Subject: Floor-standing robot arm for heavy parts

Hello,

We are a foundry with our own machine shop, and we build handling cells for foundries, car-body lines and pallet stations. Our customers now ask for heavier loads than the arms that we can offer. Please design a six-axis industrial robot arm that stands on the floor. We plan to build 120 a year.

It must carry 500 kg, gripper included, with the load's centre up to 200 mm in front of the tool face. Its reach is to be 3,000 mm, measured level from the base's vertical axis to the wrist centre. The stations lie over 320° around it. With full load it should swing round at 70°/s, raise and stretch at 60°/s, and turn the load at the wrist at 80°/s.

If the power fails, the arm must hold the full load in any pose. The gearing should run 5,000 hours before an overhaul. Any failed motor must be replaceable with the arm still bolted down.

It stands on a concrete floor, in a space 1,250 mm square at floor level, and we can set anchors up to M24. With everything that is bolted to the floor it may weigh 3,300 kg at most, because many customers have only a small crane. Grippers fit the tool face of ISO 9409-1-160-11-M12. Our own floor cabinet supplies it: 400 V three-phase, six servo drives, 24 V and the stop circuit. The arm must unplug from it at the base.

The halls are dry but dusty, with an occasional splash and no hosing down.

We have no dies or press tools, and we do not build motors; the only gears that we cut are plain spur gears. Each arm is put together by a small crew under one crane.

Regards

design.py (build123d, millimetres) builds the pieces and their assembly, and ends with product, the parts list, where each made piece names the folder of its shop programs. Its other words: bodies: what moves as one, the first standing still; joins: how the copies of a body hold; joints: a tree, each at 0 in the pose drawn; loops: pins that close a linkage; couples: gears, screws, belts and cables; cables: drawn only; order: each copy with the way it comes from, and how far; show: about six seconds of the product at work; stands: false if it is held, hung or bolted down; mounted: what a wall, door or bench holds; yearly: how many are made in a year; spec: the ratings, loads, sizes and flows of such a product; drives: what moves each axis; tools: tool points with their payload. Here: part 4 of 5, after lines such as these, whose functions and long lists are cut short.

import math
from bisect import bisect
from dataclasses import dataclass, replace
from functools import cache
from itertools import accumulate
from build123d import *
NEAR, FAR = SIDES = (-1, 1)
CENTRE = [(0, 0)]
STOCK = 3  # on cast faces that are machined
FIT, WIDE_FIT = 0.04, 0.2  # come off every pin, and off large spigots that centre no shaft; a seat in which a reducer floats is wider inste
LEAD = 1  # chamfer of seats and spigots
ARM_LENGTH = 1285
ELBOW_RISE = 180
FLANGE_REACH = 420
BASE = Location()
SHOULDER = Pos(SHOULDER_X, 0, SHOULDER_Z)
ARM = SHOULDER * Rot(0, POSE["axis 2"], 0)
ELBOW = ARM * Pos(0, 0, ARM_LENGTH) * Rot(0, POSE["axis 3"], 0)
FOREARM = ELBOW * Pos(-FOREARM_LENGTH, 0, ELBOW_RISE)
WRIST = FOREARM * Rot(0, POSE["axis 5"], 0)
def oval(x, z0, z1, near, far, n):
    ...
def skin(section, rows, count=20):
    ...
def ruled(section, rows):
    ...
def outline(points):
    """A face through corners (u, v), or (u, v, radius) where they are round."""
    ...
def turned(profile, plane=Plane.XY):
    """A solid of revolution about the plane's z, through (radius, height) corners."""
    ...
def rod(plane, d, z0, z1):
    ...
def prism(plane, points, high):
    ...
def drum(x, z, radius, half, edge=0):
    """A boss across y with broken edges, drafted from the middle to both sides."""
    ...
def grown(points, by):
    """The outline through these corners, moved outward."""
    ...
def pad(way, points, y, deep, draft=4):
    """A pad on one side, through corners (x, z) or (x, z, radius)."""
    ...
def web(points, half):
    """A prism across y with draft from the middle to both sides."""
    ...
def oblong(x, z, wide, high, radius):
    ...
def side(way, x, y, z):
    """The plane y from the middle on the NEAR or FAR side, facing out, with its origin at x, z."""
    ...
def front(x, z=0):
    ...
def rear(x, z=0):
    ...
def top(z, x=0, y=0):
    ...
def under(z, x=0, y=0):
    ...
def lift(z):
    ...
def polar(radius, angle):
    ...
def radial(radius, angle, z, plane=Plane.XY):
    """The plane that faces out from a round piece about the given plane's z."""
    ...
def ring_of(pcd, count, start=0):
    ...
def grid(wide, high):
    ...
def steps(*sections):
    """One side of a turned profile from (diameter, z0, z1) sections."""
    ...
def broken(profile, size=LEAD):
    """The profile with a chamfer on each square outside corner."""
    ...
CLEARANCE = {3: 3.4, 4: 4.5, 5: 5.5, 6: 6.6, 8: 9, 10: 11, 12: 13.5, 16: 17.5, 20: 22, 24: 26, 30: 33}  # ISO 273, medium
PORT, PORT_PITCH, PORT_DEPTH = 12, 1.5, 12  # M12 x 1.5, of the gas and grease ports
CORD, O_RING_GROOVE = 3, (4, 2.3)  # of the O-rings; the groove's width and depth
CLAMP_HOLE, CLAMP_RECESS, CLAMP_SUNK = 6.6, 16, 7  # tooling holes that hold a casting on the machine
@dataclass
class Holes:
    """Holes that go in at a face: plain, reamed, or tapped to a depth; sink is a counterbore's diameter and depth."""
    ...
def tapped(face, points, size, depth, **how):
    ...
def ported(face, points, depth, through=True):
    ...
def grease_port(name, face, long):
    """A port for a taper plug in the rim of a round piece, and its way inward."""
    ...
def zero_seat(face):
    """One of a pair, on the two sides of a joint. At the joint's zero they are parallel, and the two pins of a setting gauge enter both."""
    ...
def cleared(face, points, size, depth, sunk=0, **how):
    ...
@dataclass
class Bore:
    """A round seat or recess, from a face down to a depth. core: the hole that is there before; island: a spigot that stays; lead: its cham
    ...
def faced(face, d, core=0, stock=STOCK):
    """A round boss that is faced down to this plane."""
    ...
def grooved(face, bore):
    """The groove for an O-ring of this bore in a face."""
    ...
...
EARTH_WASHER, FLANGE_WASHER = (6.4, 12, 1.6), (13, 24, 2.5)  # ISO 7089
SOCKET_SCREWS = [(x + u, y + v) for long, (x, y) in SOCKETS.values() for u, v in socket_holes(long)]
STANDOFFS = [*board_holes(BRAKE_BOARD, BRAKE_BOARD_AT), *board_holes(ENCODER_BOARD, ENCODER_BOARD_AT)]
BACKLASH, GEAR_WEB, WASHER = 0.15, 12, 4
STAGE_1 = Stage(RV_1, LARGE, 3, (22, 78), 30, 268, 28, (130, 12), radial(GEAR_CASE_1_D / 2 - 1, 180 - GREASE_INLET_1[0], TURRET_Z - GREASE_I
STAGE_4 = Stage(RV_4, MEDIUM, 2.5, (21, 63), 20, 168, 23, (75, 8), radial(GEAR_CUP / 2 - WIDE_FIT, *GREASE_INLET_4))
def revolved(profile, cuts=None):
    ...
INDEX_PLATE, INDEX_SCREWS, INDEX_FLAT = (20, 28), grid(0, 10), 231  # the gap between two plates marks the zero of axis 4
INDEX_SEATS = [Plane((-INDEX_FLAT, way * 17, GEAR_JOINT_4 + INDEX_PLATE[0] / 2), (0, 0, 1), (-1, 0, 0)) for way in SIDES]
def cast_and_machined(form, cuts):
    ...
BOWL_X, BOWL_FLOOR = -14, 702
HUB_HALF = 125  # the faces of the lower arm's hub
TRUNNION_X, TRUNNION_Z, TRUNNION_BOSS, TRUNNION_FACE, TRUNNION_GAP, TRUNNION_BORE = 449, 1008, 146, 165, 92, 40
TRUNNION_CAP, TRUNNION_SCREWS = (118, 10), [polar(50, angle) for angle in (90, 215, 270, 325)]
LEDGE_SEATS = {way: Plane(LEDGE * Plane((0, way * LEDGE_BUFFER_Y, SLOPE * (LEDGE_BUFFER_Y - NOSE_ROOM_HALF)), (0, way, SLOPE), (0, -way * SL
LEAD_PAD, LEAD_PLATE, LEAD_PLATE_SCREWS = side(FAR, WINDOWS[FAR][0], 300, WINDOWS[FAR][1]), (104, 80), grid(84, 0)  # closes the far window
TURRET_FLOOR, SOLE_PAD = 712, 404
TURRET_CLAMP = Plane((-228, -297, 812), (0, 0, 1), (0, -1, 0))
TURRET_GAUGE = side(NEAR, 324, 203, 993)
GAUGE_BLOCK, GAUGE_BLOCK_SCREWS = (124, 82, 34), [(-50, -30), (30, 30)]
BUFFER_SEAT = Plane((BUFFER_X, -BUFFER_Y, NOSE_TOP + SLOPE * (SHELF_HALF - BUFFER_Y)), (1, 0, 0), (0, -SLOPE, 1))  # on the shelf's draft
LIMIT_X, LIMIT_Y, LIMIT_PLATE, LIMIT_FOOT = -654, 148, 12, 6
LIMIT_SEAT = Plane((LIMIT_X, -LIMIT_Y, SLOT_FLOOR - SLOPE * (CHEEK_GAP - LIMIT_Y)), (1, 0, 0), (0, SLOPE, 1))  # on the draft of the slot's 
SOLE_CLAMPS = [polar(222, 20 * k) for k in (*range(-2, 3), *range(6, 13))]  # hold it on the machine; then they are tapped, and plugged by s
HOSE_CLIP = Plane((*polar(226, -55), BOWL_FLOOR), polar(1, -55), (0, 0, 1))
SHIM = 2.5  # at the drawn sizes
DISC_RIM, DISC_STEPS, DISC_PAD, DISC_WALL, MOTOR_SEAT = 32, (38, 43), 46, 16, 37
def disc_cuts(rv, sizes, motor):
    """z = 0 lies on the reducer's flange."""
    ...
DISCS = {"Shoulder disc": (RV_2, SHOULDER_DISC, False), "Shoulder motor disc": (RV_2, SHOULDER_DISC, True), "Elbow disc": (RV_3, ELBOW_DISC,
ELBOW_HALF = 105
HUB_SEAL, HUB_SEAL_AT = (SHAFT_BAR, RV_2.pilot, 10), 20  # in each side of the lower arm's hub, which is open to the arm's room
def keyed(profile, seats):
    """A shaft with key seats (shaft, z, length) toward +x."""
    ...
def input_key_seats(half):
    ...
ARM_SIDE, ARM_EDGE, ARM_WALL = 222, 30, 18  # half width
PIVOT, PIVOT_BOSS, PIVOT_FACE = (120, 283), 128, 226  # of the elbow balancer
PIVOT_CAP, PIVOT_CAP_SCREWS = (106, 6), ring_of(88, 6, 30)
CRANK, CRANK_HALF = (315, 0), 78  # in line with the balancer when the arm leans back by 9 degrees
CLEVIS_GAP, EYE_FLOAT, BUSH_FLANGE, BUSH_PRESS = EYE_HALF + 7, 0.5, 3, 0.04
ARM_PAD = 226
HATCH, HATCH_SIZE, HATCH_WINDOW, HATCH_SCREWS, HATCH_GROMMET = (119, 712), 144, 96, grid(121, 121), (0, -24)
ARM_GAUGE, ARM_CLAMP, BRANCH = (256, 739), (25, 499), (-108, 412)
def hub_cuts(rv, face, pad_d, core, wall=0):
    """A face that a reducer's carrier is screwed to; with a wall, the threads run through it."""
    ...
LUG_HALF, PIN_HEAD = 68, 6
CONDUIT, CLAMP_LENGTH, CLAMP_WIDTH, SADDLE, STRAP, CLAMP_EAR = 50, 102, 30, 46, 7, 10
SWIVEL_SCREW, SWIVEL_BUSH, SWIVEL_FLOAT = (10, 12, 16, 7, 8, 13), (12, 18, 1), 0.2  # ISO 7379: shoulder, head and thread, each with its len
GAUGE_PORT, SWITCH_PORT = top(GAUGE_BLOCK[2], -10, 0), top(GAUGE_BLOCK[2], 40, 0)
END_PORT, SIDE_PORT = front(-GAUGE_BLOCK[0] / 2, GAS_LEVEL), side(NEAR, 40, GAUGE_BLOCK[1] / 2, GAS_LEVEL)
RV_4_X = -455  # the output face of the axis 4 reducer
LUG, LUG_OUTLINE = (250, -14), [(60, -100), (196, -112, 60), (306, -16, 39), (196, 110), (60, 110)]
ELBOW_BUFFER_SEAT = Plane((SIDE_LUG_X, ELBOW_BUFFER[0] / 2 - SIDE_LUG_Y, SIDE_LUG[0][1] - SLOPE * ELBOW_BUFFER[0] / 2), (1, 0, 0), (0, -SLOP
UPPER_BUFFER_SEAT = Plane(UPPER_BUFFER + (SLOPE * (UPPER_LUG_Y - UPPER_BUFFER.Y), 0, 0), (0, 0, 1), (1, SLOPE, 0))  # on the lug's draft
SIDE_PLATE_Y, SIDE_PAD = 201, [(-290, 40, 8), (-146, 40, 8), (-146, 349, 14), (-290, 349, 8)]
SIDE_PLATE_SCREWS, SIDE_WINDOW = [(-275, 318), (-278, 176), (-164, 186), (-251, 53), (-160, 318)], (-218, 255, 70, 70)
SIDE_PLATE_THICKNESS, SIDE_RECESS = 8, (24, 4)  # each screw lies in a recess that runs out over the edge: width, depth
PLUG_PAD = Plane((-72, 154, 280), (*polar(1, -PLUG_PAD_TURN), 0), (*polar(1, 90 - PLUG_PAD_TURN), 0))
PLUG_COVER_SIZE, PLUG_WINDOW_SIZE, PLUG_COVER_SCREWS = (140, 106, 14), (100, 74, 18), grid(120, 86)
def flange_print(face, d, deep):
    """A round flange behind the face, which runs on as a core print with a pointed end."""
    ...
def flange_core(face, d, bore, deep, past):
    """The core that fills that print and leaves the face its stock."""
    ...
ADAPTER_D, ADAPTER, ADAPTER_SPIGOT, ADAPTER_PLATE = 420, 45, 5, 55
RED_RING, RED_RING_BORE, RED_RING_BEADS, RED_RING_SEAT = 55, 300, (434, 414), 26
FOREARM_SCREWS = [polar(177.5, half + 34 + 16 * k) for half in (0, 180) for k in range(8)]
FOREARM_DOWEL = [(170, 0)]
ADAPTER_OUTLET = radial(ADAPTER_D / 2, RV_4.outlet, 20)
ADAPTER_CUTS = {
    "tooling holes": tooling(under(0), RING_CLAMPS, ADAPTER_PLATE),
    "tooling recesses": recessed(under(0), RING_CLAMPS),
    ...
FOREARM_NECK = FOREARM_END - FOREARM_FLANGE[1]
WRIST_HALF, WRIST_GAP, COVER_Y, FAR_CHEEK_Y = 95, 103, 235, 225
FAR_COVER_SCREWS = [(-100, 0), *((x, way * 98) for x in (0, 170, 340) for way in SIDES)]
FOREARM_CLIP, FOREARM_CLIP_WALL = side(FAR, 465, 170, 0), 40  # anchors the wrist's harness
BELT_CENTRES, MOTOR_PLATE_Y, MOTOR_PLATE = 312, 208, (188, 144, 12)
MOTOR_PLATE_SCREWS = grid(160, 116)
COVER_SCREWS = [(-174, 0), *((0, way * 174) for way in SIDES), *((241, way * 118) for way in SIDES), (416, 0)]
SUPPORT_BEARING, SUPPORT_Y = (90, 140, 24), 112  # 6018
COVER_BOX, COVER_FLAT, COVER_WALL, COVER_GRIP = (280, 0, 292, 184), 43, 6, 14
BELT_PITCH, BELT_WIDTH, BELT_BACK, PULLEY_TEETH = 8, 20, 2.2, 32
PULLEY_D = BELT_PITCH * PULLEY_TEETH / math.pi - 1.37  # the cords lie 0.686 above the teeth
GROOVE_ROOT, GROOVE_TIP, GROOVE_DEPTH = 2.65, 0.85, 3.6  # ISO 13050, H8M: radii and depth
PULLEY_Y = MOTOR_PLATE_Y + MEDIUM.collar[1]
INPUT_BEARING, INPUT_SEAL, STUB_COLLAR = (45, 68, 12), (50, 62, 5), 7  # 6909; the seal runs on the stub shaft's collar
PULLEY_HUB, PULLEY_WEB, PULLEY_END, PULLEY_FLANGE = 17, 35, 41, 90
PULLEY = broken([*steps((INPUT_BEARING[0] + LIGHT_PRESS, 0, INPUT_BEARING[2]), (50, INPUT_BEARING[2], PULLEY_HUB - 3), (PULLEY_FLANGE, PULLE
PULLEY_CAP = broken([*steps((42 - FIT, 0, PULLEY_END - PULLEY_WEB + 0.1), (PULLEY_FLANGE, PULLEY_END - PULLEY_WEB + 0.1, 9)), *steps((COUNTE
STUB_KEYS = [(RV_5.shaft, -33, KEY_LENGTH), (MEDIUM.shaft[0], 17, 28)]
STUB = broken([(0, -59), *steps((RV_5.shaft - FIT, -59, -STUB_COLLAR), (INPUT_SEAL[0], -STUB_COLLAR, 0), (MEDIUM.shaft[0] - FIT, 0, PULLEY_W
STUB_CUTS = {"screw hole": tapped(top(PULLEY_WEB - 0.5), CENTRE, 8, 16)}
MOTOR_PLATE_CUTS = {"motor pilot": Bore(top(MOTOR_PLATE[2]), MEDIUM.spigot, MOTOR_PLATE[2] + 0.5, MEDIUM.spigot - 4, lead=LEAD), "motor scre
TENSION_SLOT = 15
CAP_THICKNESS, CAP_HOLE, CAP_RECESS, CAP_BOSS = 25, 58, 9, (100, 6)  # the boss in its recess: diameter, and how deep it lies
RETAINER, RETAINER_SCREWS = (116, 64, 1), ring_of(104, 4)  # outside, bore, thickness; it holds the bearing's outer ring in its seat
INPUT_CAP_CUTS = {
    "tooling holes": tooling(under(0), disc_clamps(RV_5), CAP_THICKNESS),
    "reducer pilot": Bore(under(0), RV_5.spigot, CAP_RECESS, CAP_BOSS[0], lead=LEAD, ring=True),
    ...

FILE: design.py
def groove_points():
    """Half a pulley's groove about +x: where its tip radius leaves the rim, and where that meets the root radius."""
    root, tip = PULLEY_D / 2 - GROOVE_DEPTH + GROOVE_ROOT, PULLEY_D / 2 - GROOVE_TIP
    angle = math.degrees(math.acos((root**2 + tip**2 - (GROOVE_ROOT + GROOVE_TIP) ** 2) / (2 * root * tip)))
    centre = Vector(root, 0)
    return Vector(polar(PULLEY_D / 2, angle)), centre + (Vector(polar(tip, angle)) - centre).normalized() * GROOVE_ROOT


def make_pulley():
    rim, waist = groove_points()
    with BuildPart() as pulley:
        add(turned(PULLEY))
        with BuildSketch(mode=Mode.PRIVATE) as groove:
            with BuildLine():
                Polyline((rim.X + 2, 0), (rim.X + 2, rim.Y), rim)
                RadiusArc(rim, waist, GROOVE_TIP)
                RadiusArc(waist, (PULLEY_D / 2 - GROOVE_DEPTH, 0), -GROOVE_ROOT)
                mirror(about=Plane.XZ)
            make_face()
        with BuildSketch(top(PULLEY_HUB)):
            with PolarLocations(0, PULLEY_TEETH):
                add(groove.face())
        extrude(amount=PULLEY_END - PULLEY_HUB, mode=Mode.SUBTRACT)
        add(keyway(MEDIUM.shaft[0], 0, PULLEY_WEB), mode=Mode.SUBTRACT)
    return pulley.part


def make_pulley_cap():
    return revolved(PULLEY_CAP)


def make_belt():
    with BuildPart() as belt:
        with BuildSketch():
            SlotCenterToCenter(BELT_CENTRES, PULLEY_D + 2 * BELT_BACK)
            SlotCenterToCenter(BELT_CENTRES, PULLEY_D, mode=Mode.SUBTRACT)
        extrude(amount=BELT_WIDTH / 2, both=True)
    return belt.part


def make_stub_shaft():
    return cast_and_machined(keyed(STUB, STUB_KEYS), STUB_CUTS)


def motor_plate_outline():
    with BuildSketch() as sketch:
        RectangleRounded(*MOTOR_PLATE[:2], 10)
        with Locations(MOTOR_PLATE_SCREWS):
            SlotOverall(TENSION_SLOT, CLEARANCE[8], mode=Mode.SUBTRACT)
    return sketch.face()


def make_motor_plate():
    with BuildPart() as plate:
        extrude(motor_plate_outline(), MOTOR_PLATE[2])
        machine(MOTOR_PLATE_CUTS)
    return plate.part


def make_input_cap():
    return revolved(steps((RV_5.outside[1][0], 0, CAP_THICKNESS), (CAP_HOLE, CAP_THICKNESS, 0)), INPUT_CAP_CUTS)


def make_bearing_retainer():
    d, bore, thickness = RETAINER
    return cut_plate(d, thickness, [(CENTRE, bore), (RETAINER_SCREWS, CLEARANCE[4])])


# ---------------------------------------------------------------- Wrist: origin at its centre, the flange toward -x

WRIST_FACE, WRIST_RING, WRIST_HUB = -318, (346, 68), 250
WRIST_BODY = [(-262, -166, 160, 160, 160, 2), (-225, -169, 143, 130, 130, 3), (-175, -166, 122, 97, 97, 4.6), (-80, -162, 118, 90, 90, 5.5), (0, -124, 118, 90, 90, 5)]
WRIST_INSIDE = [(-260, -130, 130, 130, 130, 2), (-225, -129, 124, 111, 111, 3), (-175, -127, 104, 79, 79, 4.4), (-80, -125, 101, 72, 72, 5), (-10, -104, 101, 56, 56, 5)]
TOOL_FLANGE = 200, 19, 29  # diameter, rim, length
AXIS_6_ZERO = 15  # the angle at which the seats of axis 6 lie, between the tool face's pin hole and its first thread
RV_6_X = TOOL_FLANGE[2] - FLANGE_REACH
ADAPTER_6, ADAPTER_6_RECESS = 24, 6.5
# The underside sweeps in from the ring; in it lies a dished hollow, whose floor is the plate over the motor's plugs
UNDERSIDE = [(-246, -230, 6), (-246, -168), (-216, -157, 100), (-120, -153, 300), (-20, -153), (-20, -230, 6)]
BELLY_FLOOR = under(-144, -142)
BELLY_PLATE, BELLY_WINDOW, BELLY_SCREWS = oblong(0, 0, 164, 120, 54), oblong(0, 0, 124, 80, 34), grid(144, 0) + grid(0, 100)
BELLY_DISH = [(2, 0), (6, 3), (11, 10), (17, 34)]  # how far it stands off the plate's edge, and how high over its floor
SUPPORT_SCREWS, SUPPORT_BORE, SUPPORT_SUNK = ring_of(70, 6), 48, 4
GREASE_OUTLET_6 = 240, 13  # angle, and height in the motor's plate
WRIST_CUTS = {
    **hub_cuts(RV_5, side(NEAR, 0, WRIST_HALF, 0), WRIST_HUB, 0),
    "far hub face": faced(side(FAR, 0, WRIST_HALF, 0), WRIST_HUB),
    "trunnion pilot": Bore(side(FAR, 0, WRIST_HALF, 0), SUPPORT_BEARING[0], SUPPORT_SUNK, lead=LEAD),
    "cable hole": Bore(side(FAR, 0, WRIST_HALF - SUPPORT_SUNK, 0), SUPPORT_BORE, 32),
    "trunnion screw holes": tapped(side(FAR, 0, WRIST_HALF - SUPPORT_SUNK, 0), SUPPORT_SCREWS, 8, 18),
    "ring face": faced(front(WRIST_FACE), WRIST_RING[0], 230),
    "motor plate seat": Bore(front(WRIST_FACE), RV_6.outside[0][0], ADAPTER_6, 176, lead=LEAD),
    "reducer screw holes": tapped(front(WRIST_FACE + ADAPTER_6), RV_6.case_points, 10, 18),
    "belly plate screw holes": tapped(BELLY_FLOOR, BELLY_SCREWS, 5, 10),
    "grease access": Holes(radial(WRIST_RING[0] / 2, *GREASE_OUTLET_6, rear(WRIST_FACE)), CENTRE, PORT + 2, (WRIST_RING[0] - RV_6.outside[0][0]) / 2 + 1, through=True),
    "axis 5 zero seat": zero_seat(top(WRIST_HUB / 2, 0, WRIST_HALF - 15)),
    "axis 6 zero seat": zero_seat(radial(WRIST_RING[0] / 2, -AXIS_6_ZERO, 12, rear(WRIST_FACE))),
}


@cache
def wrist_form():
    """The pattern's shape, without the prints of its rooms."""
    with BuildPart() as form:
        add(skin(oval, WRIST_BODY))
        add([drum(0, 0, WRIST_HUB / 2, WRIST_HALF + STOCK), flange_print(front(WRIST_FACE), *WRIST_RING)])
        add(pad(NEAR, oblong(-246, 8, 44, 22, 6), 152, 50, 6))
    return form.part


def underside_print():
    return web(UNDERSIDE, 120)


@cache
def wrist_core(past=1):
    with BuildPart() as core:
        add(ruled(oval, WRIST_INSIDE))
        add(drum(0, 0, WRIST_HUB / 2 - 15, 64, 6))
        add(rod(side(NEAR, 0, 52, 0), 191, 0, 40) & web(oblong(8, 0, 200, 200, 4), WRIST_HALF), mode=Mode.SUBTRACT)  # flat where the motor passes
        add(flange_core(front(WRIST_FACE), WRIST_RING[0], 180, 60, past))
        add(rod(front(WRIST_FACE), RV_6.outside[0][0] - 2 * STOCK, STOCK - ADAPTER_6, 10))
        add(underside_print())
        add(ruled(lambda off, high: BELLY_FLOOR.offset(high) * outline(grown(BELLY_PLATE, off)).outer_wire(), BELLY_DISH))
        add(prism(BELLY_FLOOR.offset(1), BELLY_WINDOW, -50))
    return core.part

def make_wrist_body():
    with BuildPart() as wrist:
        add(wrist_form())
        add(wrist_core(), mode=Mode.SUBTRACT)
        machine(WRIST_CUTS)
    return wrist.part


def make_belly_plate():
    return cut_plate(BELLY_PLATE, SHEET, [(BELLY_SCREWS, CLEARANCE[5])])


SUPPORT_FLOAT = 1  # the reducer's bearings locate the wrist; the support bearing slides on its trunnion, clear of the flange
SUPPORT_END = SUPPORT_Y + SUPPORT_BEARING[2] + SUPPORT_FLOAT - WRIST_HALF + SUPPORT_SUNK
SUPPORT_TRUNNION = broken([*steps((SUPPORT_BEARING[0] - WIDE_FIT, 0, SUPPORT_SUNK + 1), (SUPPORT_BEARING[0] - FIT, SUPPORT_SUNK + 5, SUPPORT_END), (SUPPORT_BEARING[0] + 12, SUPPORT_END, SUPPORT_END + 5)), *steps((SUPPORT_BORE, SUPPORT_END + 5, 0))])
SUPPORT_TRUNNION_CUTS = {"screw holes": cleared(top(SUPPORT_END + 5), SUPPORT_SCREWS, 8, SUPPORT_END + 5)}
# Between the axis 6 reducer and its motor
AXIS_6_PLATE = broken([*steps((RV_6.outside[0][0] - WIDE_FIT, 0, ADAPTER_6)), *steps((SMALL.spigot, ADAPTER_6, ADAPTER_6_RECESS), (RV_6.spigot, ADAPTER_6_RECESS, 0))])
AXIS_6_PLATE_CUTS = {
    "O-ring groove": grooved(top(ADAPTER_6), SMALL.o_ring),
    "screw holes": cleared(top(ADAPTER_6), RV_6.case_points, 10, ADAPTER_6),
    "motor screw holes": tapped(top(ADAPTER_6), SMALL.bolts, SMALL.bolt, 10),
    **grease_port("grease outlet", radial(RV_6.outside[0][0] / 2 - WIDE_FIT, *GREASE_OUTLET_6), 70),
}
# The tool face has the threads, pin hole and bore of ISO 9409-1-160-11-M12, all blind
TOOL_PCD, TOOL_BORE, TOOL_RECESS, TOOL_PIN, TOOL_HUB = 160, 100, 8, 12, 196
TOOL_FACE = top(TOOL_FLANGE[2])
TOOL_FLANGE_PROFILE = broken([(0, PILOT + 1), *steps((RV_6.pilot, PILOT + 1, 0), (TOOL_HUB, 0, TOOL_FLANGE[2] - TOOL_FLANGE[1]), (TOOL_FLANGE[0], TOOL_FLANGE[2] - TOOL_FLANGE[1], TOOL_FLANGE[2]), (TOOL_BORE, TOOL_FLANGE[2], TOOL_FLANGE[2] - TOOL_RECESS)), (0, TOOL_FLANGE[2] - TOOL_RECESS)])
TOOL_FLANGE_CUTS = {
    "tooling holes": Holes(TOOL_FACE.offset(-TOOL_RECESS), ring_of(84, 4, 45), CLAMP_HOLE, TOOL_FLANGE[2] - TOOL_RECESS, through=True),
    "tool screw holes": tapped(TOOL_FACE, ring_of(TOOL_PCD, 12)[1:], 12, 18),
    "tool pin hole": Holes(TOOL_FACE, [(TOOL_PCD / 2, 0)], TOOL_PIN, 14, reamed=True),
    "zero seat": zero_seat(radial(TOOL_FLANGE[0] / 2, AXIS_6_ZERO, TOOL_FLANGE[2] - TOOL_FLANGE[1] / 2)),
    "carrier screw holes": cleared(TOOL_FACE, RV_6.out_points, 12, TOOL_FLANGE[2], 13),
    "grease inlet": ported(TOOL_FACE.offset(-TOOL_RECESS), CENTRE, TOOL_FLANGE[2] - TOOL_RECESS - PILOT - 1),
    "dowel slot": RV_6.seat(under(0))["dowel slot"],
}


def make_support_trunnion():
    return revolved(SUPPORT_TRUNNION, SUPPORT_TRUNNION_CUTS)


def make_axis_6_plate():
    return revolved(AXIS_6_PLATE, AXIS_6_PLATE_CUTS)


def make_tool_flange():
    return revolved(TOOL_FLANGE_PROFILE, TOOL_FLANGE_CUTS)


# ---------------------------------------------------------------- Fitting: where each copy lies, what carries it and how it comes in

PLACES, BODIES, JOINS, HINGES = {}, {"base": []}, [], {}
UP, FAR_SIDE, NEAR_SIDE = top(0), side(FAR, 0, 0, 0), side(NEAR, 0, 0, 0)


def frame(*parts):
    """Planes and locations, each in the one before."""
    return math.prod((part.location if isinstance(part, Plane) else part for part in parts), start=Location())


def xyz(vector):
    return [round(value, 6) + 0 for value in vector]


def point(*parts):
    return xyz(frame(*parts[:-1], Pos(parts[-1])).position)


def heading(*parts):
    return xyz(Plane(frame(*parts)).z_dir)


def fit(name, body, *places):
    """Notes more copies of a piece and gives their names."""
    known = PLACES.setdefault(name, [])
    copies = [f"{name}-{len(known) + k + 1}" for k in range(len(places))]
    known.extend(frame(place) for place in places)
    BODIES.setdefault(body, []).extend(copies)
    return copies


def last(name):
    return f"{name}-{len(PLACES[name])}"


def placed(name, piece):
    return [place * piece for place in PLACES[name]]


def put(copies, place, travel):
    """A step: the copies come in along the place's z, from above it, or from below if travel is negative."""
    return {"put": copies, "from": heading(place, top(0) if travel > 0 else under(0)), "travel": abs(travel)}


def seat(name, body, place, travel, points=CENTRE, join=None):
    """Fits a copy at each point of a face. join: the copy that holds them, and how."""
    copies = fit(name, body, *(frame(place, Pos(u, v)) for u, v in points))
    JOINS.extend([copy, *join] for copy in copies if join)
    return put(copies, place, travel)


def screws(size, length, body, place, points=CENTRE):
    return seat(f"Screw M{size}x{length}", body, place, length + 2, points)


def group(name, steps, place, travel):
    return [{"group": name, "steps": steps}, put([f"@{name}"], place, travel)]


def motor_step(motor, body, axis, place, turn=0):
    """A whole motor. Its rotor is a body of its own."""
    HINGES[f"{axis} rotor"] = body, place
    still = [copy for part in ("stator", "brake", "encoder") for copy in fit(f"{motor.label} {part}", body, place)]
    bearings = fit(f"{motor.label} bearing", body, *(place * lift(z) for z in motor.bearings))
    return put(still + bearings + fit(f"{motor.label} rotor", f"{axis} rotor", place * Rot(0, 0, turn)), place, -motor.shaft[1] - 15)


def o_ring_step(motor, body, place):
    """The ring in the groove under a motor's flange."""
    return seat(f"{motor.size} motor O-ring", body, frame(place, under(O_RING_GROOVE[1] - CORD / 2)), 10)


def plug_step(body, place, holes):
    return seat("Plug", body, frame(place, holes.face), 20, holes.points)


def taper_plug_step(body, place, port):
    return seat("Taper plug", body, frame(place, port.offset(-TAPER_PLUG_SUNK)), 70)


def motor_screws(motor, length, body, place):
    return screws(motor.bolt, length, body, frame(place, under(-motor.flange[1])), motor.bolts)


def reducer_steps(rv, bodies, places):
    """A whole reducer with its dowel and O-ring. bodies and places: of the case, the carrier and the input gear."""
    (still, driven, fast), (case, carrier, gear) = bodies, places
    parts = fit(f"{rv.label} case", still, case) + fit(f"{rv.label} carrier", driven, carrier) + fit(f"{rv.label} input gear", fast, gear)
    parts += fit(f"{rv.label} main bearing", still, *(case * lift(z) for z in rv.races)) + fit(f"{rv.label} seal", still, case * lift(SEAL_AT))
    dowel = seat("Dowel", driven, carrier * lift(-DOWEL_SEAT), -DOWEL_LENGTH, [(rv.dowel, 0)], (last(f"{rv.label} carrier"), "press"))
    return [{"put": parts}, dowel, {"put": fit(f"{rv.label} O-ring", still, case * lift(rv.o_ring[1])), "in_place": "opened"}]


def spur_drive(stage, number, bodies, case, carrier, travel):
    """The steps that build a hollow reducer with its cable tube, centre gear and gear case; and those of its motor, which comes in from so far."""
    rv, motor, axis, (still, driven) = stage.rv, stage.motor, f"axis {number}", bodies
    gear = frame(case, Rot(0, 0, 90), under(stage.gear_z))
    HINGES[f"{axis} input"] = still, case
    lip = carrier * lift(-PILOT)
    tube = [seat(f"Axis {number} tube", driven, lip, -10), {"put": fit(f"Axis {number} tube O-ring", driven, lip * lift(TUBE_GROOVE[1])), "in_place": "opened"}]
    drive = [
        *reducer_steps(rv, (still, driven, f"{axis} input"), (case, carrier, case * Rot(0, 0, 90))),
        *group(f"{axis} tube", tube, lip, -stage.tube_length),
        seat(f"Axis {number} tube ring", driven, frame(carrier, under(-PILOT)), 10),
        screws(6, 12, driven, frame(carrier, under(-PILOT - SHEET)), rv.tube_screws.points),
        seat("Harness grommet" if rv is RV_1 else "Tube grommet", driven, frame(carrier, under(-PILOT - SHEET)), 15, join=(f"Axis {number} tube ring-1", "snap")),
        seat(f"Axis {number} centre gear", f"{axis} input", gear, -120),
        screws(6, 25, f"{axis} input", frame(gear, stage.gear_screws.face), rv.gear_screws.points),
        seat(f"Axis {number} gear case", still, case, 110),
        seat(f"Axis {number} tube seal", still, case * lift(stage.motor_z - stage.seal[1]), 20, join=(last(f"Axis {number} gear case"), "press")),
        taper_plug_step(still, case, stage.inlet),
    ]
    flange, turn = frame(case, under(stage.motor_z, 0, stage.apart)), 90 + 180 / stage.teeth[0]
    end = flange * lift(motor.shaft[1] + 0.5)
    geared_motor = [
        motor_step(motor, still, axis, flange, turn),
        seat(f"Axis {number} pinion", f"{axis} rotor", flange * lift(motor.collar[1]) * Rot(0, 0, turn), 50),
        seat(f"{motor.size} washer", f"{axis} rotor", end, 10),
        screws(motor.end_screw, 25 if motor.size == "Large" else 20, f"{axis} rotor", end * lift(WASHER)),
    ]
    return [*drive, o_ring_step(motor, still, flange)], [*group(f"{axis} motor", geared_motor, flange, -travel), motor_screws(motor, 30 if motor.size == "Large" else 25, still, flange)]


def key_step(name, body, place, seats):
    return put(fit(name, body, *(place * lift(z) for _, z, _ in seats)), frame(place, rear(0)), 12)


def twin_drive(rv, motor, joint, axis, half, bodies, still, driven, lengths):
    """Two reducers on one shaft, one in each cheek, with their discs and the motor. lengths: of the carrier and case screws.

    With the near reducer tight, the step from the far hub face to the far seat is measured, and the shim is ground to it."""
    steps, rotor = [], f"{axis} rotor"
    for way, word in zip(SIDES, ("near", "far")):
        case, carrier = (frame(link, side(way, 0, half, 0)) for link in (still, driven))
        disc, name = case * lift(rv.faces[1]), f"{joint} motor disc" if way == FAR else f"{joint} disc"
        reducer = reducer_steps(rv, (*bodies, rotor), (case, carrier, case))
        if way == FAR:
            reducer.append(seat(f"{joint} shim", bodies[0], case * lift(rv.faces[0] - SHIM), -rv.faces[0] - 20))
            shaft = frame(still, FAR_SIDE)
            steps += group(f"{axis} shaft", [seat(f"{joint} shaft", rotor, shaft, 10), key_step("Large key", rotor, shaft, input_key_seats(half))], shaft, 2 * half + 310)
        steps += group(f"{axis} {word} reducer", reducer, case, 230)
        steps.append(screws(16, lengths[0], bodies[1], carrier * lift(rv.grip), rv.out_points))
        steps.append(seat(name, bodies[0], disc, 50))
        steps.append(screws(12, lengths[1], bodies[0], disc * lift(DISC_RIM - 13), rv.case_points))
        steps.append(plug_step(bodies[0], disc, disc_cuts(*DISCS[name])["grease ports"]))
    flange = frame(disc, under(MOTOR_SEAT))
    steps += [o_ring_step(motor, bodies[0], flange), motor_step(motor, bodies[0], axis, flange), motor_screws(motor, 30, bodies[0], flange)]
    return steps + [seat("Cable clip", bodies[0], frame(flange, hole.face), 20) for hole in motor.eye_holes]


def strut(pivot, eye):
    """The places of a balancer's barrel and rod."""
    way = (Vector(eye) - Vector(pivot)).normalized()
    return [Plane(end, Vector(0, 1, 0).cross(way), way).location for end in (pivot, eye)]


def balancer_step(spring, body, places, way, travel):
    name = spring.label.lower()
    HINGES[f"{name} barrel"] = body, frame(places[0], FAR_SIDE)
    return put(fit(f"{spring.label} barrel", f"{name} barrel", places[0]) + fit(f"{spring.label} rod", f"{name} rod", places[1]), way, travel)


def bush_steps(name, body, casting, link, at, half):
    return [seat(name, body, frame(link, side(way, at[0], half, at[1])), half, join=(f"{casting}-1", "press")) for way in SIDES]


def eye_pin_steps(name, washer, body, place, half):
    return [seat(name, body, place, -2 * half - 10), seat(washer, body, place * lift(half), 10), screws(12, 25, body, place * lift(half + WASHER))]


def clamp_steps(body, place):
    return [seat("Clamp saddle", body, place, 30), seat("Clamp strap", body, place * lift(SADDLE), 30), screws(6, 65, body, place * lift(SADDLE + CLAMP_EAR), CLAMP_SCREWS)]


def swivel_steps(body, place):
    saddle = [seat("Swivel saddle", body, place, 10), seat("Swivel bush", body, place, -15, join=(last("Swivel saddle"), "press"))]
    pivot = seat("Swivel screw", SWIVELS[body][0], place * lift(-SWIVEL_BUSH[2]), 2 * SADDLE)
    return [*group(body, saddle, place, 30), pivot, *cover_steps("Clamp strap", body, place * lift(SADDLE), (6, 25), CLAMP_SCREWS, CLAMP_EAR)]


def gauge_steps(name, body, place, hose, valve):
    ports = {"Gauge": GAUGE_PORT, "Pressure switch": SWITCH_PORT, "Hose fitting": hose, "Fill valve": valve}
    block = [seat("Gauge block", body, place, 10)]
    for part, port in ports.items():
        block += [seat("Bonded seal", body, frame(place, port), 10), seat(part, body, frame(place, port, ON_SEAL), 15)]
    return [*group(name, block, place, 40), screws(6, 35, body, place * lift(GAUGE_BLOCK[2] - 7), GAUGE_BLOCK_SCREWS)]


def cover_steps(name, body, place, screw, points, thickness=SHEET):
    return [seat(name, body, place, 40), screws(*screw, body, place * lift(thickness), points)]


def pulley_steps(body, place):
    web = place * lift(PULLEY_WEB)
    return seat("Pulley", body, place, 50), [seat("Pulley cap", body, web, 20), screws(8, 16, body, web * lift(WASHER))]


BOX_PLACE = frame(side(FAR, 0, FRAME_FACE + BOX_FLANGE, BOX_Z))
CONNECTORS, HARNESS_CLIP = BOX_PLACE * lift(GASKET - GASKET_SQUEEZE), frame(under(PEDESTAL_Z - BRACKET_THICKNESS, BRACKET_CLIP_X))
HARNESS_CLAMP, ON_SEAL = frame(under(PEDESTAL_Z - BRACKET_THICKNESS, BRACKET_CLAMP_X)), lift(BONDED_SEAL[2])
BOARD_Z = PANEL - STANDOFF - BOARD_THICKNESS
CASE_1, CARRIER_1 = frame(Rot(0, 0, 180), under(TURRET_Z)), frame(under(TURRET_Z))
AXIS_4, AXIS_6 = frame(ELBOW, rear(RV_4_X, ELBOW_RISE)), frame(WRIST, rear(RV_6_X))
STRUT_2 = strut((TRUNNION_X, 0, TRUNNION_Z), point(ARM, (CRANK[0], 0, CRANK[1])))
STRUT_3 = strut(point(ARM, (PIVOT[0], 0, PIVOT[1])), point(ELBOW, (LUG[0], 0, LUG[1])))
CLAMPS = [frame(TURRET_CLAMP), frame(SHOULDER, side(NEAR, 0, HUB_HALF + RV_2.faces[1] + DISC_PAD + SWIVEL_BUSH[2], 0)), frame(ARM, side(NEAR, ARM_CLAMP[0], ARM_PAD, ARM_CLAMP[1])), frame(ARM, side(NEAR, 0, ELBOW_HALF + RV_3.faces[1] + DISC_PAD + SWIVEL_BUSH[2], ARM_LENGTH))]
CLAMP_BODIES = "turret", "shoulder swivel", "lower arm", "elbow swivel"
SWIVELS = {"shoulder swivel": ("turret", CLAMPS[1]), "elbow swivel": ("lower arm", CLAMPS[3])}
FOREARM_ANCHOR = frame(FOREARM, FOREARM_CLIP, under(-FOREARM_CLIP_WALL))
GAUGES = frame(TURRET_GAUGE), frame(ARM, side(NEAR, ARM_GAUGE[0], ARM_PAD, ARM_GAUGE[1]))


def floor_steps():
    """The plate is welded upside down: fillet welds, stitched along the runners. Then its four pads are milled and drilled in one set-up.

    It is levelled, anchored and grouted before the robot comes."""
    plate, level = ("Floor plate-1", "weld"), lift(RUNNER[1] / 2)
    steps = [seat("Floor plate", "base", lift(RUNNER[1]), 10), seat("Runner", "base", level * QUARTERS[1], -40, [(0, k * RUNNER_PITCH) for k in (-1, 0, 1)], plate), seat("Tie", "base", level, -40, grid(RUNNER_PITCH, TIE_PITCH), plate)]
    steps.append(seat("Anchor sleeve", "base", UP, -40, ANCHORS.points, plate))
    return steps + [seat("Foot pad", "base", quarter * Pos(0, FOOT_PAD_AT, PLATE_TOP), 20, join=plate) for quarter in QUARTERS]


def connector_steps():
    inside, cover, holder = (frame(CONNECTORS, face) for face in (under(0), top(PANEL, *BUTTON_COVER_AT), top(PANEL, *BATTERY_AT)))
    panel = [
        seat("Connector plate", "base", CONNECTORS, 10),
        seat("Standoff", "base", frame(CONNECTORS, under(PANEL)), -STANDOFF - 2, [(x, -y) for x, y in STANDOFFS], ("Connector plate-1", "press")),
        *(seat(name, "base", CONNECTORS * lift(PANEL), 30, [at]) for name, (_, at) in SOCKETS.items()),
        screws(4, 8, "base", CONNECTORS * lift(PANEL + SOCKET_FLANGE), SOCKET_SCREWS),
        seat("Brake board", "base", CONNECTORS * lift(BOARD_Z), -20, [BRAKE_BOARD_AT]),
        seat("Encoder board", "base", frame(CONNECTORS, under(BOARD_Z + BOARD_THICKNESS, *ENCODER_BOARD_AT)), 20),
        screws(3, 6, "base", inside * lift(-BOARD_Z), [(x, -y) for x, y in STANDOFFS]),
        seat("Battery holder", "base", holder, 60),
        screws(4, 8, "base", holder * lift(SOCKET_FLANGE), BATTERY_SCREWS),
        seat("Earth washer", "base", frame(CONNECTORS, under(0, *EARTH_AT)), 10),
        screws(6, 8, "base", frame(CONNECTORS, under(-EARTH_WASHER[2], *EARTH_AT))),
        seat("Button gasket", "base", cover, 20),
        *cover_steps("Button cover", "base", cover * lift(GASKET - GASKET_SQUEEZE), (4, 10), BUTTON_COVER_SCREWS),
    ]
    box = [
        seat("Connector box", "base", BOX_PLACE, 10),
        *(seat(name, "base", frame(BOX_PLACE, face), 20, join=("Connector box-1", "snap")) for name, (_, face) in LEAD_ENTRIES.items()),
        seat("Box gasket", "base", BOX_PLACE, 20),
        *group("connector panel", panel, CONNECTORS, 60),
        screws(6, 20, "base", CONNECTORS * lift(PANEL), BOX_SCREWS),
    ]
    battery = [seat("Battery", "base", holder * lift(BATTERY_Z), 70), seat("Battery cap", "base", holder * lift(HOLDER_MOUTH), 20)]
    return [*group("connector box", box, BOX_PLACE, BOX_DEPTH + 20), screws(8, 30, "base", BOX_PLACE, FRAME_SCREWS), *battery]


def base_steps():
    """The motor of axis 1 is changed with the robot standing: the connector box is set aside on its slack leads,
    and the motor is let down by 70, tipped toward the hatch and drawn out over the sill, pinion first."""
    drive, motor = spur_drive(STAGE_1, 1, ("base", "turret"), CASE_1, CARRIER_1, 100)
    drive.append(screws(10, 100, "base", CASE_1 * lift(STAGE_1.motor_z - 11), GEAR_CASE_SCREWS.points))
    pedestal = [
        seat("Pedestal", "base", UP, 10),
        *group("axis 1 drive", drive, UP, 290),
        screws(16, 50, "base", top(TURRET_Z - RV_1.faces[0]), RV_1.case_points),
        *motor,
        seat("Harness bracket", "base", lift(PEDESTAL_Z - BRACKET_THICKNESS), -20),
        screws(8, 20, "base", under(PEDESTAL_Z - BRACKET_THICKNESS), BRACKET_SCREWS),
        seat("Cable clip", "base", HARNESS_CLIP, 20),
        *clamp_steps("base", HARNESS_CLAMP),
        *cover_steps("Earth washer", "base", frame(EARTH_SEAT), (6, 12), CENTRE, EARTH_WASHER[2]),
        seat("Dowel", "base", top(PEDESTAL_Z - DOWEL_SEAT), -DOWEL_LENGTH, PEDESTAL_DOWELS, ("Pedestal-1", "press")),
        seat("Foot ring", "base", UP, -150),
        screws(16, 100, "base", under(FOOT_Z + 36), PEDESTAL_SCREWS),
    ]
    return [
        *group("base", pedestal, UP, 100),
        seat("Foot dowel", "base", top(FOOT_Z - FOOT_DOWEL_SEAT), FOOT_DOWEL[1] + 15, FOOT_DOWELS, ("Foot ring-1", "press")),
        seat("Foot bolt", "base", top(BOLT_SEAT), FOOT_BOLT_LENGTH + 2, [(p.X, p.Y) for p in FOOT_BOLTS]),
        *connector_steps(),
        plug_step("base", BASE, PEDESTAL_CUTS["inspection hole"]),
        *cover_steps("Top ring", "base", top(COLLAR_TOP).location, (6, 20), TOP_RING_SCREWS, TOP_RING_THICKNESS),
    ]


def turret_steps():
    return [
        seat("Turret", "turret", UP, 40),
        {"put": fit("Hose clip", "turret", HOSE_CLIP), "path": [[0, 0, 30], xyz(HOSE_CLIP.x_dir * -150), [0, 0, 700]]},
        screws(16, 65, "turret", top(TURRET_FLOOR), RV_1.out_points),
        screws(8, 16, "turret", top(BOWL_FLOOR), SOLE_CLAMPS),
        seat("Plug", "turret", top(TURRET_FLOOR), 20, [(x, -y) for x, y in RV_1.grease_way.points]),
        *(step for face in (BUFFER_SEAT, *LEDGE_SEATS.values()) for step in cover_steps("Shoulder buffer", "turret", frame(face), (10, 25), BUFFER_SCREWS, BUFFER_BASE)),
        put(fit("Switch bracket", "turret", frame(LIMIT_SEAT, Plane.XZ.offset(-LIMIT_PLATE / 2))), LIMIT_SEAT, 70),
        *cover_steps("Limit switch", "turret", frame(LIMIT_SEAT.offset(LIMIT_FOOT)), (4, 60), LIMIT_SCREWS, LIMIT_SWITCH[2]),
        *cover_steps("Lead plate", "turret", frame(LEAD_PAD), (6, 12), LEAD_PLATE_SCREWS),
        seat("Grommet", "turret", LEAD_PAD.offset(SHEET), 15, join=("Lead plate-1", "snap")),
    ]

def lower_arm_steps():
    pivot = frame(ARM, Pos(PIVOT[0], 0, PIVOT[1]))
    arm = [seat("Lower arm", "lower arm", ARM, 10), balancer_step(BALANCER_3, "lower arm", STRUT_3, STRUT_3[0], 1250), seat("Pivot pin", "lower arm", frame(pivot, NEAR_SIDE), 2 * PIVOT_FACE + 10)]
    for way in SIDES:
        face = frame(pivot, side(way, 0, PIVOT_FACE, 0))
        arm += [seat("Pivot sleeve", "lower arm", face, PIVOT_FACE), *cover_steps("Pivot cap", "lower arm", face, (5, 16), PIVOT_CAP_SCREWS, PIVOT_CAP[1])]
        arm.append(seat("Hub seal", "lower arm", frame(ARM, side(way, 0, HUB_HALF - HUB_SEAL_AT, 0)), 30, join=("Lower arm-1", "press")))
    arm += bush_steps("Crank bush", "lower arm", "Lower arm", ARM, CRANK, CRANK_HALF)
    arm += [balancer_step(BALANCER_2, "turret", STRUT_2, STRUT_2[0], -150), *eye_pin_steps("Crank pin", "Crank washer", "lower arm", frame(STRUT_2[1], NEAR_SIDE), CRANK_HALF + BUSH_FLANGE)]
    steps = group("lower arm", arm, UP, 520)
    for way in SIDES:
        steps += cover_steps("Trunnion pin", "turret", frame(side(way, TRUNNION_X, TRUNNION_FACE, TRUNNION_Z)), (6, 20), TRUNNION_SCREWS, TRUNNION_CAP[1] - 3)
        steps[-2]["travel"] = TRUNNION_FACE
    return steps + twin_drive(RV_2, LONG, "Shoulder", "axis 2", HUB_HALF, ("turret", "lower arm"), SHOULDER, ARM, (140, 80))


def elbow_steps():
    """The motor of axis 4 is screwed to its gear case on the bench and goes in with it; it is plugged in through the window in the far side."""
    drive, motor = spur_drive(STAGE_4, 4, ("elbow", "forearm"), AXIS_4, AXIS_4, 100)
    housing = [put(fit("Elbow housing", "elbow", ELBOW), ELBOW, 10), *bush_steps("Elbow bush", "elbow", "Elbow housing", ELBOW, LUG, LUG_HALF)]
    adapter, neck = frame(AXIS_4, under(0)), frame(FOREARM, front(FOREARM_NECK))
    clip = {"put": fit("Cable clip", "forearm", FOREARM_ANCHOR), "path": [[0, -40, 0], xyz(Vector(heading(AXIS_4)) * 260)]}
    flange = []  # its screws are tightened to 70 N m, which puts 120 MPa under their washers
    for way, half in zip(SIDES, (FOREARM_SCREWS[:8], FOREARM_SCREWS[8:])):
        for step in (seat("Flange washer", "forearm", neck, 10, half), screws(12, 80, "forearm", neck * lift(FLANGE_WASHER[2]), half)):
            flange.append({"put": step["put"], "path": [xyz(Vector(heading(adapter)) * 82), [0, 0, way * 200]]})
    return [
        *group("elbow housing", housing, ELBOW * Rot(0, -45, 0), 520),
        *twin_drive(RV_3, LONG, "Elbow", "axis 3", ELBOW_HALF, ("lower arm", "elbow"), ARM * lift(ARM_LENGTH), ELBOW, (120, 70)),
        *eye_pin_steps("Elbow pin", "Large washer", "elbow", frame(STRUT_3[1], NEAR_SIDE), LUG_HALF + BUSH_FLANGE),
        *(seat("Elbow buffer", "elbow", frame(ELBOW, face), 20) for face in (ELBOW_BUFFER_SEAT, UPPER_BUFFER_SEAT)),
        *group("axis 4 drive", drive + motor, AXIS_4, -320),
        screws(16, 80, "elbow", frame(AXIS_4, under(RV_4.faces[0])), RV_4.case_points),
        *(step for face in INDEX_SEATS for step in cover_steps("Index plate", "elbow", frame(AXIS_4, face), (3, 8), INDEX_SCREWS)),
        seat("Adapter", "forearm", adapter, 40),
        taper_plug_step("forearm", adapter, ADAPTER_OUTLET),
        screws(16, 50, "forearm", adapter * lift(ADAPTER + ADAPTER_SPIGOT - 22), RV_4.out_points),
        *(screws(12, 12, "forearm", frame(adapter, ADAPTER_CUTS[f"{word} stop screw hole"].face)) for word in ("near", "far")),
        seat("Red ring", "forearm", adapter * lift(ADAPTER), 30),
        seat("Dowel", "forearm", adapter * lift(ADAPTER + RED_RING - RED_RING_SEAT - DOWEL_SEAT), 40, FOREARM_DOWEL, ("Red ring-1", "press")),
        *group("forearm", [put(fit("Forearm", "forearm", FOREARM), adapter, 40), clip], adapter, 40),
        *flange,
    ]


def wrist_steps():
    plate, flange = AXIS_6 * lift(RV_6.faces[1]), frame(AXIS_6, under(RV_6.faces[1] + ADAPTER_6), Rot(0, 0, 90))
    motor = [seat("Axis 6 plate", "wrist", plate, 10), taper_plug_step("wrist", plate, AXIS_6_PLATE_CUTS["grease outlet"].face), o_ring_step(SMALL, "wrist", flange), motor_step(SMALL, "wrist", "axis 6", flange), motor_screws(SMALL, 20, "wrist", flange)]
    tool = frame(AXIS_6, under(0))
    wrist = [
        seat("Wrist body", "wrist", WRIST, 10),
        *group("axis 6 motor", motor, AXIS_6, -270),
        *group("axis 6 reducer", reducer_steps(RV_6, ("wrist", "flange", "axis 6 rotor"), (AXIS_6, AXIS_6, AXIS_6 * Rot(0, 0, -90))), AXIS_6, -60),
        screws(10, 110, "wrist", frame(AXIS_6, under(RV_6.faces[0])), RV_6.case_points),
        seat("Tool flange", "flange", tool, 30),
        screws(12, 30, "flange", tool * lift(TOOL_FLANGE[2] - 13), RV_6.out_points),
        plug_step("flange", tool, TOOL_FLANGE_CUTS["grease inlet"]),
        *cover_steps("Belly plate", "wrist", frame(WRIST, BELLY_FLOOR), (5, 10), BELLY_SCREWS),
    ]
    return group("wrist", wrist, frame(FOREARM, front(0)), 350)


def axis_5_steps():
    case, carrier = (frame(link, side(NEAR, 0, WRIST_HALF, 0)) for link in (FOREARM, WRIST))
    cap, stub, flange = case * lift(RV_5.faces[1]), case * lift(PULLEY_Y - WRIST_HALF), frame(FOREARM, side(NEAR, BELT_CENTRES, MOTOR_PLATE_Y, 0))
    trunnion, support = frame(WRIST, side(FAR, 0, WRIST_HALF - SUPPORT_SUNK, 0)), frame(FOREARM, side(FAR, 0, SUPPORT_Y, 0))
    HINGES["axis 5 input"] = "forearm", case
    driven, driving = pulley_steps("axis 5 input", stub), pulley_steps("axis 5 rotor", flange * lift(MEDIUM.collar[1]))
    shaft = [seat("Stub shaft", "axis 5 input", stub, 10), key_step("Large key", "axis 5 input", stub, STUB_KEYS[:1]), key_step("Small key", "axis 5 input", stub, STUB_KEYS[1:])]
    bearing = fit("Input bearing outer ring", "forearm", stub) + fit("Input bearing inner ring", "axis 5 input", stub)
    seal = seat("Input seal", "forearm", stub * lift(-1 - INPUT_SEAL[2]), -20, join=("Input cap-1", "press"))
    retainer = cover_steps("Bearing retainer", "forearm", cap * lift(CAP_THICKNESS), (4, 8), RETAINER_SCREWS, RETAINER[2])
    motor = [seat("Motor plate", "forearm", flange, 10), motor_step(MEDIUM, "forearm", "axis 5", flange), motor_screws(MEDIUM, 20, "forearm", flange), driving[0]]
    JOINS.extend([["Input bearing outer ring-1", "Input cap-1", "press"], ["Input bearing inner ring-1", "Pulley-1", "press"], ["Support bearing outer ring-1", "Forearm-1", "press"]])
    return [
        *group("axis 5 reducer", reducer_steps(RV_5, ("forearm", "wrist", "axis 5 input"), (case, carrier, case)), case, 170),
        screws(16, 100, "wrist", carrier * lift(RV_5.grip), RV_5.out_points),
        put(fit("Support bearing outer ring", "forearm", support) + fit("Support bearing inner ring", "wrist", support), support, 90),
        seat("Support trunnion", "wrist", trunnion, 110),
        screws(8, 65, "wrist", trunnion * lift(SUPPORT_END + 5), SUPPORT_SCREWS),
        *group("stub shaft", shaft, stub, 90),
        *group("input cap", [seat("Input cap", "forearm", cap, 10), put(bearing, cap, 30), *retainer, seal], cap, 60),
        screws(12, 60, "forearm", cap * lift(CAP_THICKNESS - 13), RV_5.case_points),  # to 90 N m: 45 kN, where the aluminium's thread bears 100
        plug_step("forearm", cap, INPUT_CAP_CUTS["grease ports"]),
        driven[0],
        *group("axis 5 motor", motor, flange, 310),
        screws(8, 25, "forearm", flange * lift(MOTOR_PLATE[2]), MOTOR_PLATE_SCREWS),
        seat("Belt", "forearm", stub * Pos(BELT_CENTRES / 2, 0, (PULLEY_HUB + PULLEY_END) / 2), 30),
        *driven[1],
        *driving[1],
    ]


def dress_steps():
    steps = [
        put(fit("Forearm cover", "forearm", FOREARM * Pos(0, -COVER_Y)), frame(FOREARM, NEAR_SIDE), 50),
        screws(5, 25, "forearm", frame(FOREARM, side(NEAR, 0, COVER_Y + COVER_GRIP, 0)), COVER_SCREWS),
        *cover_steps("Far cover", "forearm", frame(FOREARM, side(FAR, 0, FAR_CHEEK_Y, 0)), (5, 10), FAR_COVER_SCREWS),
        *cover_steps("Side plate", "elbow", frame(ELBOW, side(NEAR, 0, SIDE_PLATE_Y, 0)), (6, 12), SIDE_PLATE_SCREWS, SIDE_PLATE_THICKNESS - SIDE_RECESS[1]),
        seat("Cable entry", "elbow", frame(ELBOW, side(NEAR, SIDE_WINDOW[0], SIDE_PLATE_Y + SIDE_PLATE_THICKNESS, SIDE_WINDOW[1])), 20, join=("Side plate-1", "snap")),
        seat("Plug gasket", "elbow", frame(ELBOW, PLUG_PAD), 20),
        *cover_steps("Plug cover", "elbow", frame(ELBOW, PLUG_PAD.offset(GASKET - GASKET_SQUEEZE)), (5, 16), PLUG_COVER_SCREWS),
        seat("Branch grommet", "lower arm", frame(ARM, side(NEAR, BRANCH[0], ARM_SIDE, BRANCH[1])), 30, join=("Lower arm-1", "snap")),
    ]
    for way in SIDES:
        hatch = frame(ARM, side(way, HATCH[0], ARM_PAD, HATCH[1]))
        steps += cover_steps("Hatch", "lower arm", hatch, (6, 12), HATCH_SCREWS)
        steps.append(seat("Grommet", "lower arm", hatch * lift(SHEET), 15, [HATCH_GROMMET], (last("Hatch"), "snap")))
    steps += gauge_steps("shoulder gauge", "turret", GAUGES[0], END_PORT, SIDE_PORT) + gauge_steps("elbow gauge", "lower arm", GAUGES[1], SIDE_PORT, END_PORT)
    return steps + [step for body, place in zip(CLAMP_BODIES, CLAMPS) for step in (swivel_steps if body in SWIVELS else clamp_steps)(body, place)]


ORDER = [*floor_steps(), *base_steps(), *turret_steps(), *lower_arm_steps(), *elbow_steps(), *wrist_steps(), *axis_5_steps(), *dress_steps()]


# ---------------------------------------------------------------- Cables and gas lines

COIL_TURNS, COIL_RADIUS, COIL_PITCH = 3, 90, 32  # the wrist's four leads lie bundled in a loose coil in the forearm's neck, which winds up and unwinds with axis 4


def run(body, place, *points):
    """Points of a cable that one body carries; six numbers give its direction there too."""
    return [(body, Vector(point(place, p[:3])), p[3:] and Vector(point(place, p[3:])) - frame(place).position) for p in points]


def two_arcs(start, end):
    """Stations on the two arcs that lead from one station to the next; across a joint the cable is left free."""
    (body, a, u), (other, b, v) = start, end
    chord, along = b - a, (b - a).dot(u + v)
    if body != other or min(u.dot(chord), v.dot(chord)) > 0.985 * chord.length:
        return []
    reach = chord.dot(chord) / (along + math.sqrt(along * along + 2 * (1 - u.dot(v)) * chord.dot(chord)))
    middle = body, (a + b + (u - v) * reach) / 2, (chord - (u + v) * reach).normalized()
    return [*two_arcs(start, middle), middle, *two_arcs(middle, end)]


def cable(d, *runs, finish="black rubber"):
    stations = [station for stretch in runs for station in stretch]
    spots, through = [spot for _, spot, _ in stations], []
    for (body, spot, way), before, after in zip(stations, [None, *spots], [*spots[1:], None]):
        chords = [(b - a) / (b - a).length ** 2 for a, b in ((before, spot), (spot, after)) if a and b]
        station = body, spot, (way or sum(chords, Vector())).normalized()
        through += [*two_arcs(through[-1], station), station] if through else [station]
    return {"d": d, "finish": finish, "through": [[body, xyz(spot), xyz(way)] for body, spot, way in through]}


def plug_in(motor, axis, way):
    body, place = HINGES[f"{axis} rotor"]
    return run(body, place * motor.plug(way), (0, 0, 0, 0, 0, 1))


def long_motor_leads(axis, *way_in):
    """One sheath through both clips on the motor's body; behind it the two leads turn in to their plugs."""
    (body, place), low, plug = HINGES[f"{axis} rotor"], -LONG.across / 2 - CLIP_RISE, LONG.plug(FAR).position
    *clips, fork = run(body, place, *((0, low, -z, 0, 0, -1) for z in (*LONG.eyes, LONG.lengths[0])))
    turn = lambda x: run(body, place, (0.4 * x, low + 4, plug.Z - 5), (0.7 * x, low / 2, plug.Z - 62))
    return [cable(BRANCH_LEAD, *way_in, clips, [fork]), *(cable(d, [fork], turn(way * plug.X), plug_in(LONG, axis, way)) for d, way in ((HEAVY_LEAD, NEAR), (SIGNAL_LEAD, FAR)))]


def slack_coil():
    """Four points to a turn; the last quarter leads into the forearm's clip."""
    quarters = [(FOREARM_CLIP.origin.X + COIL_PITCH * k / 4, -90 * k) for k in range(4 * COIL_TURNS, 0, -1)]
    coil = run("forearm", FOREARM, *((x, *polar(COIL_RADIUS, angle), -COIL_PITCH / math.tau, *polar(COIL_RADIUS, angle + 90)) for x, angle in quarters))
    return coil + run("forearm", FOREARM_ANCHOR, (0, -CLIP_WIDTH / 2, CLIP_RISE, 0, 1, 0))


def gas_line(block, body, port, spring, barrel, *points):
    nipple = run(body, frame(block, port, ON_SEAL), (0, 0, HOSE_NIPPLE, 0, 0, 1))
    return cable(GAS_LINE, nipple, *points, run(f"{spring.label.lower()} barrel", barrel, (*spring.port, 0, 1, 0)))


def switch_lead(block, body, *points):
    """From the side of a pressure switch down to the casting, and on behind the gas line."""
    return cable(WIRE, run(body, frame(block, SWITCH_PORT), (0, -12, 22, 0, -1, 0), (-7, -46, 11), (-27, -66, -11)), *points)


def panel_lead(d, start, end, deep=45):
    """A lead behind the connector plate; it leaves and arrives square to it."""
    middle = ((start[0] + end[0]) / 2, (start[1] + end[1]) / 2, -deep)
    return cable(d, run("base", CONNECTORS, (*start, 0, 0, -1), middle, (*end, 0, 0, 1)))


def gathered(plugs, deep):
    """A lead from each of a board's plugs, and the place behind them where they join one sheath."""
    x, y, _ = sum((Vector(plug) for plug in plugs), Vector()) / len(plugs)
    junction = run("base", CONNECTORS, (x, y, -deep, 0, 0, -1))
    return [cable(PLUG_LEAD, run("base", CONNECTORS, (*plug, 0, 0, -1)), junction) for plug in plugs], junction


def through_clamp(k, way):
    return run(CLAMP_BODIES[k], CLAMPS[k], (0, 0, SADDLE, 0, way, 0))


def gas_ways():
    """Through each gauge block, between its fill valve and its hose."""
    mouths = [[point(block, port, (0, 0, 1 - PORT_DEPTH)) for port in (END_PORT, SIDE_PORT)] for block in GAUGES]
    return [{"of": "nitrogen", "bar": bar, "in": start, "out": end, "bore": 3} for bar, (start, end) in zip((177, 209), mouths)]


def side_by_side(start, *stations):
    """The places through which a bundle runs from start, without a twist. stations: a point and the direction there."""
    planes = [Plane(start)]
    for station in stations:
        way, across = Vector(station[3:]).normalized(), planes[-1].x_dir
        planes.append(Plane(station[:3], across - way * across.dot(way), way))
    return [plane.location for plane in planes[1:]]


def box_cables(foot, sheath):
    """The wiring of the connector box, and its leads to the conduit's foot, the sheath of axis 2 and the motor of axis 1.

    Outside the box they hang in bights, so that it can be drawn out of the hatch and set aside."""
    inward, outward = (lambda *at, way=way: run("base", CONNECTORS, (*at, 0, 0, way)) for way in SIDES)
    power, wrist, signal = (lambda u, x=x, y=y: (x + u, y, PANEL - SOCKET_DEEP) for _, (x, y) in SOCKETS.values())
    brakes, encoders = (lambda u, v, x=x, y=y: (x + u, y + v, BOARD_Z) for x, y in (BRAKE_BOARD_AT, ENCODER_BOARD_AT))
    brake_leads, to_brakes = gathered([brakes(x, BRAKE_PLUG_Y) for x, _ in BUTTONS], 55)
    data_leads, to_drives = gathered([encoders(x + 2, ENCODER_PLUG_Y) for x in ENCODER_COLUMNS], 45)
    earth = (*EARTH_AT, -6 - EARTH_WASHER[2])
    starts = {"power 1": power(40), "power 2": power(12), "power 3": power(-44), "power 4": wrist(-42), "power 5": wrist(-26), "power 6": wrist(-10), "switches": signal(-36), "earth": earth}
    starts |= {f"signal {k}": encoders(x, -ENCODER_PLUG_Y) for k, x in enumerate(ENCODER_COLUMNS[::-1], 1)}
    ways_out, sizes = {}, {}
    for leads, face in LEAD_ENTRIES.values():
        for name, (d, (u, v)) in leads.items():
            inner, outer = run("base", frame(BOX_PLACE, face), *((LEAD_SPREAD * u, LEAD_SPREAD * v, z, 0, 0, 1) for z in (-BOX_WALL, 0)))
            ways_out[name], sizes[name] = [*inward(*starts[name]), inner, outer], d
    bight = side_by_side(frame(BOX_PLACE, LEAD_ENTRIES["Conduit lead entry"][1]), (-112, 218, 262, -0.2, 0, -1), (-140, 232, 150, -0.35, 0.1, -1), (-210, 222, 84, -1, -0.45, 0), (-268, 130, 118, -0.15, -1, 0.55), (*foot, 0, -1, 0))
    onward = {name: [station for place in bight for station in run("base", place, (*at, 0, 0, 0, 1))] for name, (_, at) in CONDUIT_LEADS.items()}
    onward |= {
        "power 1": run("base", BASE, (123, 210, 271), (162, 231, 138), (119, 190, 59)) + plug_in(LARGE, "axis 1", NEAR),
        "signal 1": run("base", BASE, (104, 205, 270), (104, 222, 130), (40, 215, 62), (-42, 172, 75)) + plug_in(LARGE, "axis 1", FAR),
        "power 2": sheath,
        "signal 2": sheath,
        "earth": run("base", BASE, (138, 255, 290), (190, 255, 110), (205, 300, 110)) + run("base", EARTH_SEAT, (0, 0, EARTH_WASHER[2] + 6, 0, 0, -1)),
    }
    return [
        *brake_leads,
        *data_leads,
        cable(SIGNAL_LEAD, to_brakes, run("base", CONNECTORS, (-8, 10, -72)), outward(*wrist(30))),
        cable(SIGNAL_LEAD, to_drives, run("base", CONNECTORS, (83, 14, -98)), outward(*signal(0))),
        *(cable(PLUG_LEAD, to_brakes, [ways_out[name][1]]) for name in ways_out if name.startswith("power")),  # each brake's pair joins its power lead
        panel_lead(WIRE, signal(-25), encoders(-49, 0)),
        panel_lead(WIRE, (*BATTERY_AT, PANEL + BATTERY_Z - HOLDER_FLOOR), encoders(50, 0), 90),
        *(panel_lead(EARTH_LEAD, pole, earth) for pole in (power(-24), wrist(48))),
        *(cable(sizes[name], way_out, onward[name]) for name, way_out in ways_out.items()),
    ]
